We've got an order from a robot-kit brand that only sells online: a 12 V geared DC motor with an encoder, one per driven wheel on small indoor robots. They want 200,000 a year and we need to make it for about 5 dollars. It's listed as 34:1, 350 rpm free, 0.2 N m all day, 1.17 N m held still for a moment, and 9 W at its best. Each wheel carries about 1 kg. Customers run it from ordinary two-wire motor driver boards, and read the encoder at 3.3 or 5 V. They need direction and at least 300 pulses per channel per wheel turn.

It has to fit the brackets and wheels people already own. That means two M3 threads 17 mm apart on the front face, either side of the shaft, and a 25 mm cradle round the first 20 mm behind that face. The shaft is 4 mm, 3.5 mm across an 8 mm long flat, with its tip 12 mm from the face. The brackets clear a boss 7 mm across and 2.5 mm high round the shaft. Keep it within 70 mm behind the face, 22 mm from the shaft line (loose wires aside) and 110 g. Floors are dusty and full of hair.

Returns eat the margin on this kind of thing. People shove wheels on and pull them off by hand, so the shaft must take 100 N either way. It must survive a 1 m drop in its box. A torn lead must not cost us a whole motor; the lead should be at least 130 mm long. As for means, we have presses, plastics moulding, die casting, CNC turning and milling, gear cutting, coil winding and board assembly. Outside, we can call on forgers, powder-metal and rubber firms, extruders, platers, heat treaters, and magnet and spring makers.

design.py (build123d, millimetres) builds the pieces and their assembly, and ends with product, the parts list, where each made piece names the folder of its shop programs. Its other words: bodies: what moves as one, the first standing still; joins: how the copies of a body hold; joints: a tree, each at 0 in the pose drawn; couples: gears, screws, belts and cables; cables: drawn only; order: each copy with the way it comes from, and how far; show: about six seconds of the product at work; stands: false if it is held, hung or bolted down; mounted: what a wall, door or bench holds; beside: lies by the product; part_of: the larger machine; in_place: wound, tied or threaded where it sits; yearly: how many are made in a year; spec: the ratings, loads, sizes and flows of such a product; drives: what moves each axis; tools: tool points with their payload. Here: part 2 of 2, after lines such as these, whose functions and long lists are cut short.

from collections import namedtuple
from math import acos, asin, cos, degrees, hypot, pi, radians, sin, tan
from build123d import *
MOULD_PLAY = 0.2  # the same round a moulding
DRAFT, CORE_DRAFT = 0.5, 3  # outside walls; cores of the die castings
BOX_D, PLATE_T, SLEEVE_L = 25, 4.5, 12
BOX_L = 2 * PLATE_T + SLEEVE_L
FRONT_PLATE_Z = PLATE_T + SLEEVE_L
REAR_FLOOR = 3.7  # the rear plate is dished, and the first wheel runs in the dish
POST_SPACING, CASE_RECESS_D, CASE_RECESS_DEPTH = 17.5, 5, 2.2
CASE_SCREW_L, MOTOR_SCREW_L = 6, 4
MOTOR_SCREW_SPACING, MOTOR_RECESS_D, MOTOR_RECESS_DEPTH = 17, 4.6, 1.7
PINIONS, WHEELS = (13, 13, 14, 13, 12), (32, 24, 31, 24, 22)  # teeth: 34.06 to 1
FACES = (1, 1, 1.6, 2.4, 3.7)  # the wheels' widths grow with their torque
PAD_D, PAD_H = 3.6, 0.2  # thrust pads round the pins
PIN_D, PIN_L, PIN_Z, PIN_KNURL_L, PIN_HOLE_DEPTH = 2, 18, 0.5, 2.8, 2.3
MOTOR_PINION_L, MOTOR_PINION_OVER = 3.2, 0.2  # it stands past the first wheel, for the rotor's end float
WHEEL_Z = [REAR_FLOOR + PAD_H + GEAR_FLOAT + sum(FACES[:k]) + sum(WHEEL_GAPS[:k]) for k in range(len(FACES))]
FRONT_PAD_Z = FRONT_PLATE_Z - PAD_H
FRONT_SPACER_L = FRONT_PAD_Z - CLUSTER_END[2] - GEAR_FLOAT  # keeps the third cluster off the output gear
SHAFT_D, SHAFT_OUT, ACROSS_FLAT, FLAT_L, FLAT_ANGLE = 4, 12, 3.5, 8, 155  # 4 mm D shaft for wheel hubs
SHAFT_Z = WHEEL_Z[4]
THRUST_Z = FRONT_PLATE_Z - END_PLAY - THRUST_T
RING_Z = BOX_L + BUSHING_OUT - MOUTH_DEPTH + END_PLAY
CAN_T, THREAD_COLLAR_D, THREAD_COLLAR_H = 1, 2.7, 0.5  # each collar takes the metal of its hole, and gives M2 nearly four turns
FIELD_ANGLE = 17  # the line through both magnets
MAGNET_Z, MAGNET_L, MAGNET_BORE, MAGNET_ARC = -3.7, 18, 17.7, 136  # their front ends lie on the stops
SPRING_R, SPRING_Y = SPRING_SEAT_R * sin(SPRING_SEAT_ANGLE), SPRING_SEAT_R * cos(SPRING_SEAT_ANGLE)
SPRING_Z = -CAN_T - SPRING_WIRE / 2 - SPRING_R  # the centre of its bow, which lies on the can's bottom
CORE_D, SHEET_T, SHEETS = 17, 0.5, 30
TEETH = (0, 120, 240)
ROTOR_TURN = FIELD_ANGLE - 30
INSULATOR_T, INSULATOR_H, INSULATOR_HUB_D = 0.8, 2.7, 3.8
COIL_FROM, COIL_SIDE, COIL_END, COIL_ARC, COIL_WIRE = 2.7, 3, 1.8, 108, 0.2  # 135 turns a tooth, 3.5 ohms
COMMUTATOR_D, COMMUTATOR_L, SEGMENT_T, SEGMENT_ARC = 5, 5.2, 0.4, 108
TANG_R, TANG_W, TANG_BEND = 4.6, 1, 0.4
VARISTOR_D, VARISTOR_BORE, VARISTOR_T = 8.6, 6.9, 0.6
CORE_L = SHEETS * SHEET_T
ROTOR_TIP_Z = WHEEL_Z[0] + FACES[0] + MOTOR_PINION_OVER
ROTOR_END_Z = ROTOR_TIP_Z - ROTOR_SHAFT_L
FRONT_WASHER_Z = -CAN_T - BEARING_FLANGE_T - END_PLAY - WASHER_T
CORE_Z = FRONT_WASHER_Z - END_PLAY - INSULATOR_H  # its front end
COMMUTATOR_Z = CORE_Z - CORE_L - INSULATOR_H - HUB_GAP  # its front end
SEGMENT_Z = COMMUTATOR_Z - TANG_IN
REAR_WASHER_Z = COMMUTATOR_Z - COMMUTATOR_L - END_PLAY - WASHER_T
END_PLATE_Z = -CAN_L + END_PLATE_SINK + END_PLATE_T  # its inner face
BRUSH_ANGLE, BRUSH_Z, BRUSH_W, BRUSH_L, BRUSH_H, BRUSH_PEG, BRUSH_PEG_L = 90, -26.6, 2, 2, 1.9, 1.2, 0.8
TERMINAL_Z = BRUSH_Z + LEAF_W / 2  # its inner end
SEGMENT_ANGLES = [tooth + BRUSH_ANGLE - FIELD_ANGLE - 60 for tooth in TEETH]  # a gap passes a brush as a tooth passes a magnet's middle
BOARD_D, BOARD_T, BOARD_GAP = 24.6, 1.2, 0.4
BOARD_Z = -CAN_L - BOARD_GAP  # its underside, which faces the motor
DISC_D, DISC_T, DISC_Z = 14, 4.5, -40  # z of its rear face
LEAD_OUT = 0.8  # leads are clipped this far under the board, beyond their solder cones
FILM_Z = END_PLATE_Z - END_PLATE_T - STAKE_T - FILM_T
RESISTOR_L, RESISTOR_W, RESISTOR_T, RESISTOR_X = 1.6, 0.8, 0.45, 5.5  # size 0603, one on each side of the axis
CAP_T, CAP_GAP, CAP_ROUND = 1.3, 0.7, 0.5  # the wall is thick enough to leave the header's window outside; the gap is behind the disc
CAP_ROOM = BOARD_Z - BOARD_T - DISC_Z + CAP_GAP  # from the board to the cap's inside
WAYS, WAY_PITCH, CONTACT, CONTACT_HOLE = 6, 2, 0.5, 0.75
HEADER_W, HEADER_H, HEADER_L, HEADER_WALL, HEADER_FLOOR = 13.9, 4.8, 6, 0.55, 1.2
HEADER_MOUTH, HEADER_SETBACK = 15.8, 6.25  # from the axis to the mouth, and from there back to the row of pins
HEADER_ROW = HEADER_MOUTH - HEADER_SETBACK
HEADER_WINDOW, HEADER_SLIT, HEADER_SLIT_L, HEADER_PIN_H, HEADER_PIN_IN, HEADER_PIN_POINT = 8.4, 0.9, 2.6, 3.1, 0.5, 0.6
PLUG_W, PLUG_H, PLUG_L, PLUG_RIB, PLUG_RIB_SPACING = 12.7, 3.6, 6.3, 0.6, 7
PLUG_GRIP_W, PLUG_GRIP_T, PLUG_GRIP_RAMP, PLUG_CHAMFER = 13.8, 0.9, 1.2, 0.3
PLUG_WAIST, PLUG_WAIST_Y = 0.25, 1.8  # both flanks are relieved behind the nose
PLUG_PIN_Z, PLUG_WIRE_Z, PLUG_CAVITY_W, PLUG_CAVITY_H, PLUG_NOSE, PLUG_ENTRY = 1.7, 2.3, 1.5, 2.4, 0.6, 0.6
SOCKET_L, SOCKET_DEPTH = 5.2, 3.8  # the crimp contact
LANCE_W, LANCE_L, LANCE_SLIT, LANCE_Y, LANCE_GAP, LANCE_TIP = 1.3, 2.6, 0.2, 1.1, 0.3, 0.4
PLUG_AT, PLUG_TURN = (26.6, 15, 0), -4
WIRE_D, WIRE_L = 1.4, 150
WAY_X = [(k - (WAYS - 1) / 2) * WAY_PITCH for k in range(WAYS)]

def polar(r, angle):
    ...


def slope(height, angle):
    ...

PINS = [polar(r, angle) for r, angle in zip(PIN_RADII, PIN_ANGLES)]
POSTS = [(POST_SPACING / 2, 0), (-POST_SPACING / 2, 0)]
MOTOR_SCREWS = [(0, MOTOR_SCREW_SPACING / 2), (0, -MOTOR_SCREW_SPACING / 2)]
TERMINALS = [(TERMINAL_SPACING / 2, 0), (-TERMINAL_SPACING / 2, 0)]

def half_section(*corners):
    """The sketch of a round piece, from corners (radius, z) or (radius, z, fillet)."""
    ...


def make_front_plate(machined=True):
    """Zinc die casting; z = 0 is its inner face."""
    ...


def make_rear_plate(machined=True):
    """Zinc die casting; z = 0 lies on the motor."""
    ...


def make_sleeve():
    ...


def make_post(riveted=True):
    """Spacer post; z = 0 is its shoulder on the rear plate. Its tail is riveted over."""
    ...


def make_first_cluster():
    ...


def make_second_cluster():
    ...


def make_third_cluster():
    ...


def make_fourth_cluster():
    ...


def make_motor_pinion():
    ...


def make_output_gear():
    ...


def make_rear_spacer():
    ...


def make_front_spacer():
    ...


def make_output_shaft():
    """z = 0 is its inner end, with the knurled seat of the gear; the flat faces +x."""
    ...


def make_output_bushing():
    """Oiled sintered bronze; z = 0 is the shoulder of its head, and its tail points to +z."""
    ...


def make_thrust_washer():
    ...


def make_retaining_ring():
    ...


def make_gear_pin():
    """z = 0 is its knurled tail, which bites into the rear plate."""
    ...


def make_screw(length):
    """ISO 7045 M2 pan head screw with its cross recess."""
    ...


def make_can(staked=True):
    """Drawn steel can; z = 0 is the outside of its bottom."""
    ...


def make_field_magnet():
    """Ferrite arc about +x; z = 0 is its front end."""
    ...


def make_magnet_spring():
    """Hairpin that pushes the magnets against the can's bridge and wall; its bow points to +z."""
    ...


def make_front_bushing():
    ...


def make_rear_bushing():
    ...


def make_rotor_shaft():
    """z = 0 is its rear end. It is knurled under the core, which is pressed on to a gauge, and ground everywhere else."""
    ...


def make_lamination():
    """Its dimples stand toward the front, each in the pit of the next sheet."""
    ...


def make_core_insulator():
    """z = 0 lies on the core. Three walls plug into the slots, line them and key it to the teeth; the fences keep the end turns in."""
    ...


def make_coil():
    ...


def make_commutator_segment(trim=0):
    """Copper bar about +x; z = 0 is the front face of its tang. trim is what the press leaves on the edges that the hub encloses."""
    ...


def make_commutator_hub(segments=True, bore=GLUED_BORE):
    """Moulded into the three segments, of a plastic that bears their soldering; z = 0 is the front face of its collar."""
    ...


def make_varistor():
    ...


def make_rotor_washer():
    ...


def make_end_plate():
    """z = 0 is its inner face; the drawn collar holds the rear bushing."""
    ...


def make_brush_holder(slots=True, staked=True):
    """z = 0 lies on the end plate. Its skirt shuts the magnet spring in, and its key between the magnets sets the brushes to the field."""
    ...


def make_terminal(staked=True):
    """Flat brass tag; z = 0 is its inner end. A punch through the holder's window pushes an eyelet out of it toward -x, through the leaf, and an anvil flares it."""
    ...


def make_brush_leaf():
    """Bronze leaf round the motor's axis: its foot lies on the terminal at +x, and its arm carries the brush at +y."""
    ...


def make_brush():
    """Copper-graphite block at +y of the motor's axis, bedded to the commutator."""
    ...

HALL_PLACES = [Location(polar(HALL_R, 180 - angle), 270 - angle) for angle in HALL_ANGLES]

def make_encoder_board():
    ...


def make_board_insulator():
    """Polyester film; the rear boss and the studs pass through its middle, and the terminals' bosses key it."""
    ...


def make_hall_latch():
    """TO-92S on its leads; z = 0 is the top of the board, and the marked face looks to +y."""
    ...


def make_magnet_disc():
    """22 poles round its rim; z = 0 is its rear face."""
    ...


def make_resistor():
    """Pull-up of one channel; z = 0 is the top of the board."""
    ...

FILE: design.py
def make_encoder_cap():
    """Moulded cup over the disc and the latches; z = 0 is its rim, which is glued to the board. Its notch fits over the header."""
    r, top, high, w = BOARD_D / 2, CAP_ROOM + CAP_T, HEADER_H + MOULD_PLAY, (HEADER_W + MOULD_PLAY) / 2
    lean, rim = slope(top, DRAFT), w + slope(high, 2 * DRAFT)
    with BuildPart() as cap:
        revolve(half_section((0, CAP_ROOM), (r - CAP_T - lean, CAP_ROOM, 0.3), (r - CAP_T, 0), (r, 0),
                             (r - lean, top, CAP_ROUND), (0, top)), Axis.Z)
        with BuildSketch(Plane.XZ):
            Polygon((-rim, 0), (rim, 0), (w, high), (-w, high), align=None)
        extrude(amount=-r, mode=Mode.SUBTRACT)
    return cap.part


def make_header():
    """Side-entry shroud; z = 0 is the top of the board, y = 0 its mouth."""
    to_mouth = (Align.CENTER, Align.MAX, Align.MIN)
    depth = HEADER_L - HEADER_FLOOR
    with BuildPart() as header:
        Box(HEADER_W, HEADER_L, HEADER_H, align=to_mouth)
        with Locations((0, 0, HEADER_WALL)):
            Box(HEADER_W - 2 * HEADER_WALL, depth, HEADER_H - 2 * HEADER_WALL, align=to_mouth, mode=Mode.SUBTRACT)
            Box(HEADER_WINDOW, depth, HEADER_H, align=to_mouth, mode=Mode.SUBTRACT)
        with Locations((0, 0, HEADER_PIN_H - HEADER_SLIT)):
            Box(HEADER_W, HEADER_SLIT_L, HEADER_SLIT, align=to_mouth, mode=Mode.SUBTRACT)
        with Locations(*[(x, 0, HEADER_PIN_H - CONTACT / 2) for x in WAY_X]):
            Box(CONTACT, HEADER_L, CONTACT, align=to_mouth, mode=Mode.SUBTRACT)
    return header.part


def make_header_pin():
    """Bent square pin with a point; z = 0 is the top of the board, y = 0 its tail."""
    c, neck, low = CONTACT / 2, HEADER_SETBACK - HEADER_PIN_IN - HEADER_PIN_POINT, -BOARD_T - LEAD_OUT
    with BuildPart() as pin:
        with BuildSketch(Plane.YZ):
            Polygon((-c, low), (c, low), (c, HEADER_PIN_H - c), (neck, HEADER_PIN_H - c), (neck, HEADER_PIN_H + c), (-c, HEADER_PIN_H + c), align=None)
        extrude(amount=c, both=True)
        extrude(pin.faces().sort_by(Axis.Y)[-1], HEADER_PIN_POINT, taper=12)
    return pin.part


def make_plug():
    """Crimp housing on its two key ribs; y = 0 is its nose."""
    from_nose = (Align.CENTER, Align.MIN, Align.MIN)
    top, roof = PLUG_RIB + PLUG_H, PLUG_WIRE_Z + PLUG_CAVITY_H / 2
    w, grip, back = PLUG_W / 2, PLUG_GRIP_W / 2, PLUG_L - PLUG_GRIP_T
    side = [(w, 0), (w, PLUG_WAIST_Y), (w - PLUG_WAIST, PLUG_WAIST_Y + PLUG_WAIST), (w - PLUG_WAIST, back - PLUG_GRIP_RAMP), (grip, back), (grip, PLUG_L)]
    with BuildPart() as plug:
        with BuildSketch(Plane.XY.offset(PLUG_RIB)):
            Polygon(*side, *[(-x, y) for x, y in reversed(side)], align=None)
        extrude(amount=PLUG_H)
        chamfer(plug.faces().sort_by(Axis.Y)[0].edges(), PLUG_CHAMFER)
        with Locations((0, PLUG_CHAMFER, 0)), GridLocations(PLUG_RIB_SPACING, 0, 2, 1):
            Box(PLUG_RIB, PLUG_L - PLUG_CHAMFER, PLUG_RIB, align=from_nose)
        with Locations(*[(x, 0, 0) for x in WAY_X]):
            with Locations((0, PLUG_NOSE, roof - PLUG_CAVITY_H)):
                Box(PLUG_CAVITY_W, PLUG_L, PLUG_CAVITY_H, align=from_nose, mode=Mode.SUBTRACT)
            with Locations((0, 0, PLUG_PIN_Z - PLUG_ENTRY / 2)):
                Box(PLUG_ENTRY, PLUG_NOSE, PLUG_ENTRY, align=from_nose, mode=Mode.SUBTRACT)
        # a pointed lance over each contact, free on three sides
        with BuildSketch(Plane.XY.offset(top)):
            with Locations(*[(x, LANCE_Y) for x in WAY_X]):
                Rectangle(LANCE_W + 2 * LANCE_SLIT, LANCE_L, align=(Align.CENTER, Align.MIN))
                flank = [(LANCE_TIP / 2, LANCE_GAP), (LANCE_W / 2, LANCE_GAP + LANCE_W / 2), (LANCE_W / 2, LANCE_L)]
                Polygon(*flank, *[(-x, y) for x, y in reversed(flank)], align=None, mode=Mode.SUBTRACT)
        extrude(amount=roof - top, mode=Mode.SUBTRACT)
    return plug.part


def make_plug_contact():
    """Crimp socket; y = 0 is its nose, z = 0 the wire's centre."""
    with BuildPart() as contact:
        Box(PLUG_CAVITY_W, SOCKET_L, PLUG_CAVITY_H, align=(Align.CENTER, Align.MIN, Align.CENTER))
        with Locations((0, 0, PLUG_PIN_Z - PLUG_WIRE_Z)):
            Box(CONTACT, SOCKET_DEPTH, PLUG_ENTRY, align=(Align.CENTER, Align.MIN, Align.CENTER), mode=Mode.SUBTRACT)
    return contact.part


# ---------------------------------------------------------------- Placing

MOTOR = Location((0, BOX_L, BOX_D / 2), (90, 0, 0))
FLIP = Rot(0, 180, 0)
ON_BOARD = MOTOR * Pos(0, 0, BOARD_Z) * FLIP
PLUG = Location(PLUG_AT, PLUG_TURN)
AXLES = [(0, 0), PINS[0], PINS[1], PINS[0], PINS[1], (0, 0)]  # rotor, four clusters, output


def at(z, xy=(0, 0), turn=0):
    return MOTOR * Location((*xy, z), turn)


def point(z, xy=(0, 0)):
    return [round(v, 3) for v in at(z, xy).position]


def meshed_turns():
    """How far each gear stands turned, so that every wheel has a gap for its pinion's tooth."""
    turns = [0]
    for k in range(len(WHEELS)):
        line = -(Vector(AXLES[k + 1]) - Vector(AXLES[k])).get_signed_angle(Vector(1, 0), Vector(0, 0, 1))
        turns.append((line + 180 + 180 / WHEELS[k] + (line - turns[k]) * PINIONS[k] / WHEELS[k]) % 360)
    return turns


TURNS = meshed_turns()

if __name__ == "__main__":
    post, pin, lamination, insulator = make_post(), make_gear_pin(), make_lamination(), make_core_insulator()
    case_screw, motor_screw = make_screw(CASE_SCREW_L), make_screw(MOTOR_SCREW_L)
    magnet, coil, segment, washer = make_field_magnet(), make_coil(), make_commutator_segment(), make_rotor_washer()
    terminal, leaf, brush = make_terminal(), make_brush_leaf(), make_brush()
    latch, resistor, header_pin, contact = make_hall_latch(), make_resistor(), make_header_pin(), make_plug_contact()
    assembly = Compound(children=[
        at(FRONT_PLATE_Z) * make_front_plate(),  # Front plate-1
        at(PLATE_T) * make_sleeve(),  # Sleeve-1
        at(0) * make_rear_plate(),  # Rear plate-1
        *[at(REAR_FLOOR, xy) * post for xy in POSTS],  # Post
        *[at(PIN_Z, xy) * pin for xy in PINS],  # Gear pin
        *[at(BOX_L - CASE_RECESS_DEPTH, xy) * case_screw for xy in POSTS],  # Case screw
        *[at(REAR_FLOOR - MOTOR_RECESS_DEPTH, xy) * motor_screw for xy in MOTOR_SCREWS],  # Motor screw
        at(WHEEL_Z[0], AXLES[1], TURNS[1]) * make_first_cluster(),  # First cluster-1
        at(WHEEL_Z[1], AXLES[2], TURNS[2]) * make_second_cluster(),  # Second cluster-1
        at(WHEEL_Z[2], AXLES[3], TURNS[3]) * make_third_cluster(),  # Third cluster-1
        at(WHEEL_Z[3], AXLES[4], TURNS[4]) * make_fourth_cluster(),  # Fourth cluster-1
        at(REAR_FLOOR + PAD_H, PINS[1]) * make_rear_spacer(),  # Rear spacer-1
        at(FRONT_PAD_Z - FRONT_SPACER_L, PINS[0]) * make_front_spacer(),  # Front spacer-1
        at(SHAFT_Z + FACES[4], turn=TURNS[5] + 180) * FLIP * make_output_gear(),  # Output gear-1
        at(SHAFT_Z, turn=FLAT_ANGLE) * make_output_shaft(),  # Output shaft-1
        at(THRUST_Z) * make_thrust_washer(),  # Thrust washer-1
        at(BOX_L) * FLIP * make_output_bushing(),  # Output bushing-1
        at(RING_Z, turn=180) * make_retaining_ring(),  # Retaining ring-1
        at(0) * make_can(),  # Can-1
        *[at(MAGNET_Z, turn=FIELD_ANGLE + half) * magnet for half in (0, 180)],  # Field magnet
        at(SPRING_Z, polar(SPRING_Y, FIELD_ANGLE + 90), FIELD_ANGLE) * make_magnet_spring(),  # Magnet spring-1
        at(-CAN_T) * make_front_bushing(),  # Front bushing-1
        at(ROTOR_END_Z) * make_rotor_shaft(),  # Rotor shaft-1
        at(ROTOR_TIP_Z - MOTOR_PINION_L) * make_motor_pinion(),  # Motor pinion-1
        *[at(CORE_Z - (k + 1) * SHEET_T, turn=ROTOR_TURN) * lamination for k in range(SHEETS)],  # Lamination
        at(CORE_Z, turn=ROTOR_TURN) * insulator,  # Core insulator-1
        at(CORE_Z - CORE_L, turn=ROTOR_TURN + 180) * FLIP * insulator,  # Core insulator-2
        *[at(CORE_Z - CORE_L / 2, turn=ROTOR_TURN + tooth) * coil for tooth in TEETH],  # Coil
        at(COMMUTATOR_Z, turn=ROTOR_TURN) * make_commutator_hub(),  # Commutator hub-1
        *[at(SEGMENT_Z, turn=ROTOR_TURN + angle) * segment for angle in SEGMENT_ANGLES],  # Commutator segment
        at(SEGMENT_Z - SEGMENT_T - VARISTOR_T) * make_varistor(),  # Varistor-1
        *[at(z) * washer for z in (FRONT_WASHER_Z, REAR_WASHER_Z)],  # Rotor washer
        at(END_PLATE_Z) * make_end_plate(),  # End plate-1
        at(END_PLATE_Z) * FLIP * make_rear_bushing(),  # Rear bushing-1
        at(END_PLATE_Z) * make_brush_holder(),  # Brush holder-1
        *[at(TERMINAL_Z, xy, half) * terminal for xy, half in zip(TERMINALS, (0, 180))],  # Terminal
        *[at(BRUSH_Z, turn=half) * leaf for half in (0, 180)],  # Brush leaf
        *[at(BRUSH_Z, turn=half) * brush for half in (0, 180)],  # Brush
        at(FILM_Z) * make_board_insulator(),  # Board insulator-1
        ON_BOARD * make_encoder_board(),  # Encoder board-1
        *[ON_BOARD * Pos(0, 0, BOARD_T) * place * latch for place in HALL_PLACES],  # Hall latch
        *[ON_BOARD * Pos(x, 0, BOARD_T) * resistor for x in (RESISTOR_X, -RESISTOR_X)],  # Resistor
        ON_BOARD * Pos(0, HEADER_MOUTH, BOARD_T) * make_header(),  # Header-1
        *[ON_BOARD * Pos(x, HEADER_ROW, BOARD_T) * header_pin for x in WAY_X],  # Header pin
        at(DISC_Z) * make_magnet_disc(),  # Magnet disc-1
        ON_BOARD * Pos(0, 0, BOARD_T) * make_encoder_cap(),  # Encoder cap-1
        PLUG * make_plug(),  # Plug-1
        *[PLUG * Pos(x, PLUG_NOSE, PLUG_WIRE_Z) * contact for x in WAY_X],  # Plug contact
    ])


def copies(name, count):
    return [f"{name}-{k + 1}" for k in range(count)]


def made(folder, material, finish, **more):
    return {"folder": folder, "material": material, "finish": finish, **more}


def bought(name, material, finish, grams, **more):
    return {"bought": name, "material": material, "finish": finish, "grams": grams, **more}


def put(*names, way, travel):
    return {"put": list(names), "from": way, "travel": travel}


def across(angle):
    """A direction square to the axis."""
    x, y = polar(1, angle)
    return [round(x, 4), 0, round(y, 4)]


FRONT, REAR, ABOVE = [0, -1, 0], [0, 1, 0], [0, 0, 1]
LAMINATIONS, COILS, SEGMENTS = copies("Lamination", SHEETS), copies("Coil", 3), copies("Commutator segment", 3)
HEADER_PINS, PLUG_CONTACTS = copies("Header pin", WAYS), copies("Plug contact", WAYS)
TRAIN = ["rotor", "first cluster", "second cluster", "third cluster", "fourth cluster", "output"]
GEARS = ["Motor pinion-1", "First cluster-1", "Second cluster-1", "Third cluster-1", "Fourth cluster-1", "Output gear-1"]
HEADER_NAME = "PH 2.0 side-entry header (JST PH pattern), 6 ways, 2 A"
PLUG_NAME = "PH 2.0 plug (JST PH pattern) with crimp contacts on six AWG 24 wires, 150 mm"

WIRE_RUNS = {
    "#e4e4ee": [(23.3, 29, 2.3), (23.9, 36, 2), (23.4, 43, 1.7), (22.4, 52, 1.3)],  # white
    "#2c4fd6": [(24.9, 29, 2.3), (25.4, 36, 2.3), (24.7, 43, 2.3), (23.9, 52, 2)],  # blue
    "#12a79b": [(26.6, 29, 2.3), (27.1, 36, 2.6), (27.1, 43, 2.6), (26.9, 52, 2)],  # green
    "#e2c21e": [(28, 29, 1.7), (27.2, 36, 1), (25.8, 43, 1.2), (25.4, 52, 1.6)],  # yellow
    "#26262b": [(30.6, 29, 2.3), (30.7, 35, 2.3), (29.2, 42, 2.2), (28.4, 52, 2)],  # black
    "#e03a38": [(32.7, 29, 2.3), (33, 35, 2.3), (31.7, 42, 2.2), (30, 52, 2)],  # red
}
LOOP_AT = (46, 68)


def cable_wire(x, colour, run):
    start = (PLUG * Pos(x, PLUG_NOSE + SOCKET_L, PLUG_WIRE_Z)).position
    cx, cy = LOOP_AT
    r, z = cx - run[-1][0], WIRE_D / 2 + 0.05
    tail = WIRE_L - (cy - start.Y) - pi * r
    through = [["frame", [round(v, 2) for v in start], REAR]] + [["frame", list(p)] for p in run]
    through += [["frame", [round(cx + polar(r, a)[0], 2), round(cy + polar(r, a)[1], 2), z], [round(v, 3) for v in (*polar(1, a - 90), 0)]] for a in (180, 135, 90, 45, 0)]
    through += [["frame", [round(cx + r, 2), round(cy - tail, 2), z], FRONT]]
    return {"d": WIRE_D, "finish": f"{colour} plastic", "through": through}


def coil_leads(tooth, tang):
    """Both ends of one coil, from its rear end turns to the tips of two neighbouring tangs: the three coils make a delta."""
    ends, over = CORE_Z - CORE_L - INSULATOR_T - COIL_END, SEGMENT_Z - SEGMENT_T / 2
    r = TANG_R + COIL_WIRE / 2
    start = [(ends, tooth - 8), ((ends + over) / 2, tooth + 1), (over, tang - 2)]
    finish = [(ends, tooth + 10), *[((ends + over) / 2, tang + turn) for turn in (20, 45, 70, 95)], (over, tang + 118)]
    return [{"d": COIL_WIRE, "finish": "copper", "through": [["rotor", point(z, polar(r, ROTOR_TURN + angle))] for z, angle in way]} for way in (start, finish)]


product = {
    "name": "25 mm gearmotor with Hall encoder, 12 V, 34:1",
    "yearly": 200000,
    "pieces": {
        "Front plate": made("front_plate", "zinc", "zinc"),
        "Sleeve": made("sleeve", "steel DC01", "zinc steel"),
        "Rear plate": made("rear_plate", "zinc", "zinc"),
        "Post": made("post", "brass C260", "brass", set=True),
        "Gear pin": made("gear_pin", "bearing steel 100Cr6", "steel"),
        "Case screw": {"bought": f"ISO7045 M2x{CASE_SCREW_L}", "finish": "nickel"},
        "Motor screw": {"bought": f"ISO7045 M2x{MOTOR_SCREW_L}", "finish": "nickel"},
        "First cluster": made("first_cluster", "case-hardening steel 16MnCr5", "steel"),
        "Second cluster": made("second_cluster", "case-hardening steel 16MnCr5", "steel"),
        "Third cluster": made("third_cluster", "case-hardening steel 16MnCr5", "steel"),
        "Fourth cluster": made("fourth_cluster", "case-hardening steel 16MnCr5", "steel"),
        "Rear spacer": made("rear_spacer", "brass C360", "brass"),
        "Front spacer": made("front_spacer", "brass C360", "brass"),
        "Output gear": made("output_gear", "case-hardening steel 16MnCr5", "steel"),
        "Output shaft": made("output_shaft", "stainless steel 420", "stainless steel"),
        "Thrust washer": made("thrust_washer", "spring steel", "steel"),
        "Output bushing": made("output_bushing", "sintered bronze", "bronze"),
        "Retaining ring": bought("crescent retaining ring (clip) for a 4 mm shaft, groove 3.2", "phosphor bronze", "bronze", 0.02, flexible=True),
        "Can": made("can", "steel DC01", "zinc steel", set=True),
        "Field magnet": bought("ferrite arc magnet Y28H-2 (Br 0.37 T, HcJ 380 kA/m), 22.4 x 17.7 x 18", "ferrite", "#303032 plastic", 4.6),
        "Magnet spring": made("magnet_spring", "spring steel", "steel", flexible=True),
        "Front bushing": made("front_bushing", "sintered bronze", "bronze"),
        "Rotor shaft": made("rotor_shaft", "stainless steel 420", "stainless steel"),
        "Motor pinion": made("motor_pinion", "alloy steel 42CrMo4", "steel"),  # bar as sold, quenched and tempered to about 30 HRC
        "Lamination": made("lamination", "electrical steel M400-50A", "steel"),
        "Core insulator": made("core_insulator", "PA6", "#3c7a46 plastic"),
        "Coil": bought("enamelled copper wire 0.2 mm, winding of 135 turns", "copper", "copper", 1.8),  # only the wire is bought
        "Commutator hub": made("commutator_hub", "PPS-GF40", "black plastic"),
        "Commutator segment": made("commutator_segment", "copper", "copper"),
        "Varistor": bought("ring varistor 18 V, three electrodes", "ceramic", "#3a3634 plastic", 0.05),
        "Rotor washer": {"bought": "NYLON M2"},
        "End plate": made("end_plate", "steel DC01", "zinc steel"),
        "Rear bushing": made("rear_bushing", "sintered bronze", "bronze"),
        "Brush holder": made("brush_holder", "PA6-GF30", "#e6e2d0 plastic", set=True),
        "Terminal": made("terminal", "brass C260", "tin", set=True),
        "Brush leaf": made("brush_leaf", "phosphor bronze", "bronze", flexible=True),
        "Brush": bought("copper-graphite carbon brush 2 x 2 x 2", "copper-graphite", "#3b302b plastic", 0.04),
        "Board insulator": made("board_insulator", "PET", "black plastic"),
        "Encoder board": made("encoder_board", "FR4", "#26241f plastic"),
        "Hall latch": bought("DRV5013 Hall latch sensor, TO-92S, 2.5 to 38 V", "epoxy", "black plastic", 0.1),
        "Resistor": bought("thick-film chip resistor 10 k, 0603", "ceramic", "black plastic", 0.002),
        "Header": bought(HEADER_NAME, "PA6", "white plastic", 0.2),
        "Header pin": bought(HEADER_NAME, "brass C260", "tin", 0.02),
        "Magnet disc": bought("bonded ferrite encoder magnet 14 x 4.5, 22 poles, ribbed bore for a 2 mm shaft", "ferrite", "black plastic", 2.4),
        "Encoder cap": made("encoder_cap", "ABS", "black plastic"),
        "Plug": bought(PLUG_NAME, "PA6", "white plastic", 0.2),
        "Plug contact": bought(PLUG_NAME, "phosphor bronze", "tin", 0.03),
    },
    "bodies": {
        "frame": ["Front plate-1"],
        "output": ["Output shaft-1", "Output gear-1", "Retaining ring-1"],
        **{body: [gear] for body, gear in zip(TRAIN[1:5], GEARS[1:5])},
        "rotor": ["Rotor shaft-1", "Motor pinion-1", *LAMINATIONS, *copies("Core insulator", 2), *COILS, "Commutator hub-1", *SEGMENTS,
                  "Varistor-1", *copies("Rotor washer", 2), "Magnet disc-1"],
    },
    # The four M2 screws are also locked, with medium threadlocker
    # The magnet spring has no join: it holds by its own force, between the can's bottom and the holder's skirt.
    "joins": [
        *[[post, "Rear plate-1", "stake"] for post in copies("Post", 2)],
        *[[pin, "Rear plate-1", "press"] for pin in copies("Gear pin", 2)],
        ["Output bushing-1", "Front plate-1", "press"],
        ["Output gear-1", "Output shaft-1", "press"],
        ["Retaining ring-1", "Output shaft-1", "snap"],
        ["Front bushing-1", "Can-1", "press"],
        *[[magnet, "Can-1", "glue"] for magnet in copies("Field magnet", 2)],
        *[[name, "Rotor shaft-1", "press"] for name in (*LAMINATIONS, "Motor pinion-1", "Magnet disc-1")],
        ["Commutator hub-1", "Rotor shaft-1", "glue"],
        *[[coil, insulator, "tie"] for coil in COILS for insulator in copies("Core insulator", 2)],
        *[["Commutator hub-1", segment, "overmould"] for segment in SEGMENTS],
        *[["Varistor-1", segment, "solder"] for segment in SEGMENTS],
        ["Can-1", "End plate-1", "stake"],
        ["Rear bushing-1", "End plate-1", "press"],
        ["Brush holder-1", "End plate-1", "stake"],
        *[["Brush holder-1", f"Terminal-{k}", "overmould"] for k in (1, 2)],
        *[[f"Terminal-{k}", f"Brush leaf-{k}", "stake"] for k in (1, 2)],
        *[[f"Brush-{k}", f"Brush leaf-{k}", "solder"] for k in (1, 2)],
        *[["Encoder board-1", name, "solder"] for name in (*copies("Terminal", 2), *copies("Hall latch", 2), *copies("Resistor", 2), *HEADER_PINS)],
        ["Encoder cap-1", "Encoder board-1", "glue"],
    ],
    "joints": [{"name": body, "type": "hinge", "on": "frame", "moves": body, "at": point(z, xy), "axis": FRONT}
               for body, xy, z in reversed(list(zip(TRAIN, AXLES, [0, *WHEEL_Z[:4], BOX_L])))],
    # The rotor drives; the train is listed backward from the output, which is the commanded axis
    "couples": [{"follows": TRAIN[k], "drive": TRAIN[k + 1], "ratio": -WHEELS[k] / PINIONS[k], "between": [GEARS[k], GEARS[k + 1]]}
                for k in reversed(range(len(WHEELS)))],
    # 2.2 ohms on average, brushes included, and 9.6 mN m/A, through 34:1 at 65%: 0.2 N m rated, 1.17 N m stalled, 350 rpm before friction, so less when running free.
    "drives": [{"joint": "output", "by": ["Field magnet-1", "Coil-1"], "rated": 0.2, "peak": 1.17, "speed": 2100, "brake": False}],
    "tools": [{"on": "Output shaft-1", "at": point(BOX_L + SHAFT_OUT - FLAT_L / 2), "payload_kg": 1}],
    # Rails, both from the host through the cable and the header:
    #   12 V, 1 A at the rated torque, 5.5 A in a brief stall: H-bridge - red (1) and white (6) - tracks - terminals - leaves - brushes - commutator - coils.
    #   3.3 or 5 V, 10 mA: blue (5) and black (2) - both Hall latches; channel A returns on yellow (3), B on green (4), each with its 10 k pull-up on the board.
    # The H-bridge and the stop circuit belong to the host; the resettable fuse in the motor's line has still to be sized and put on the encoder board. There is no brake and no fan.
    # The connector bears 2 A for good, which gives 0.4 N m: the host holds the current to that, and to 5.5 A while it starts or reverses.
    # In a stall the coil across the brushes warms by 60 K a second: the host must cut it within half a second.
    "cables": [cable_wire(x, colour, run) for x, (colour, run) in zip(WAY_X, WIRE_RUNS.items())]
              + [lead for tooth, tang in zip(TEETH, SEGMENT_ANGLES) for lead in coil_leads(tooth, tang)],
    # The commutator hub and the brush holder are moulded round their metal, not put onto it
    # Skimming the commutator, balancing the rotor, magnetising the field and greasing the gears have no step
    "order": [
        {"group": "commutator", "steps": [{"put": SEGMENTS}, put("Commutator hub-1", way=FRONT, travel=8)]},
        *[{"group": f"brush {k}", "steps": [{"put": [f"Brush leaf-{k}"]}, put(f"Brush-{k}", way=across(angle), travel=2)]} for k, angle in ((1, 270), (2, 90))],
        {"group": "end plate", "steps": [{"put": ["End plate-1"]}, put("Rear bushing-1", way=FRONT, travel=6)]},
        {"group": "core", "steps": [{"put": LAMINATIONS[:1]}, *[put(name, way=REAR, travel=1) for name in LAMINATIONS[1:]]]},  # stacked in the die
        {"group": "rotor", "steps": [
            {"put": ["Rotor shaft-1"]},
            put("@core", way=REAR, travel=36),
            put("Core insulator-1", way=FRONT, travel=20),
            put("Core insulator-2", way=REAR, travel=30),
            put("@commutator", way=REAR, travel=20),
            *[{"put": [coil], "in_place": "wound"} for coil in COILS],
            put("Varistor-1", way=REAR, travel=20),
            put("Rotor washer-1", way=FRONT, travel=12),
            put("Rotor washer-2", way=REAR, travel=15)]},
        {"group": "brush gear", "steps": [
            {"put": copies("Terminal", 2)},
            put("Brush holder-1", way=FRONT, travel=12),
            *[put(f"@brush {k}", way=FRONT, travel=12) for k in (1, 2)],
            put("@end plate", way=REAR, travel=10)]},
        {"group": "rear plate", "steps": [
            {"put": ["Rear plate-1"]},
            put(*copies("Post", 2), way=FRONT, travel=8),
            put(*copies("Gear pin", 2), way=REAR, travel=20)]},
        {"group": "output shaft", "steps": [
            {"put": ["Output shaft-1"]},
            put("Retaining ring-1", way=across(0), travel=6)]},
        {"group": "front plate", "steps": [
            {"put": ["Front plate-1"]},
            put("Output bushing-1", way=FRONT, travel=10),
            put("@output shaft", way=FRONT, travel=14),
            put("Thrust washer-1", way=REAR, travel=6),
            put("Output gear-1", way=REAR, travel=6)]},
        {"group": "encoder", "steps": [
            {"put": ["Encoder board-1"]},
            put(*copies("Resistor", 2), way=REAR, travel=6),
            put(*copies("Hall latch", 2), way=REAR, travel=6),
            put("Header-1", *HEADER_PINS, way=REAR, travel=8)]},
        {"put": ["Can-1"]},
        put("Front bushing-1", way=REAR, travel=36),
        put(*copies("Field magnet", 2), way=REAR, travel=32),
        put("Magnet spring-1", way=REAR, travel=30),
        put("@rotor", way=REAR, travel=42),
        put("@brush gear", way=REAR, travel=22),  # with the fork between its leaves
        put("Motor pinion-1", way=FRONT, travel=6),
        put("@rear plate", way=FRONT, travel=10),
        put(*copies("Motor screw", 2), way=FRONT, travel=22),
        put("Rear spacer-1", way=FRONT, travel=16),
        *[put(gear, way=FRONT, travel=16) for gear in GEARS[1:5]],
        put("Front spacer-1", way=FRONT, travel=8),
        put("Sleeve-1", way=FRONT, travel=16),
        put("@front plate", way=FRONT, travel=10),
        put(*copies("Case screw", 2), way=FRONT, travel=22),
        put("Board insulator-1", way=REAR, travel=12),
        put("@encoder", way=REAR, travel=10),
        put("Magnet disc-1", way=REAR, travel=10),
        put("Encoder cap-1", way=REAR, travel=12),
        put("Plug-1", *PLUG_CONTACTS, way=ABOVE, travel=30),
    ],
    "show": [
        {"move": {"output": 360}, "seconds": 2.5, "steady": True},
        {"move": {"output": 0}, "seconds": 2, "steady": True},
        {"move": {"output": 90}, "seconds": 0.75},
        {"move": {"output": 180}, "seconds": 0.75},
    ],
    "stands": False,
    "mounted": ["Front plate-1"],
    "part_of": "mobile robot",
    "beside": ["Plug-1", *PLUG_CONTACTS],
    "spec": {"grams": 99, "volts": 12, "watts": 9, "mates": [["Front plate-1", "M3"]],  # 9 W is its greatest output
             "loads": [{"joint": "output", "newton_metres": 1.17}]},
}
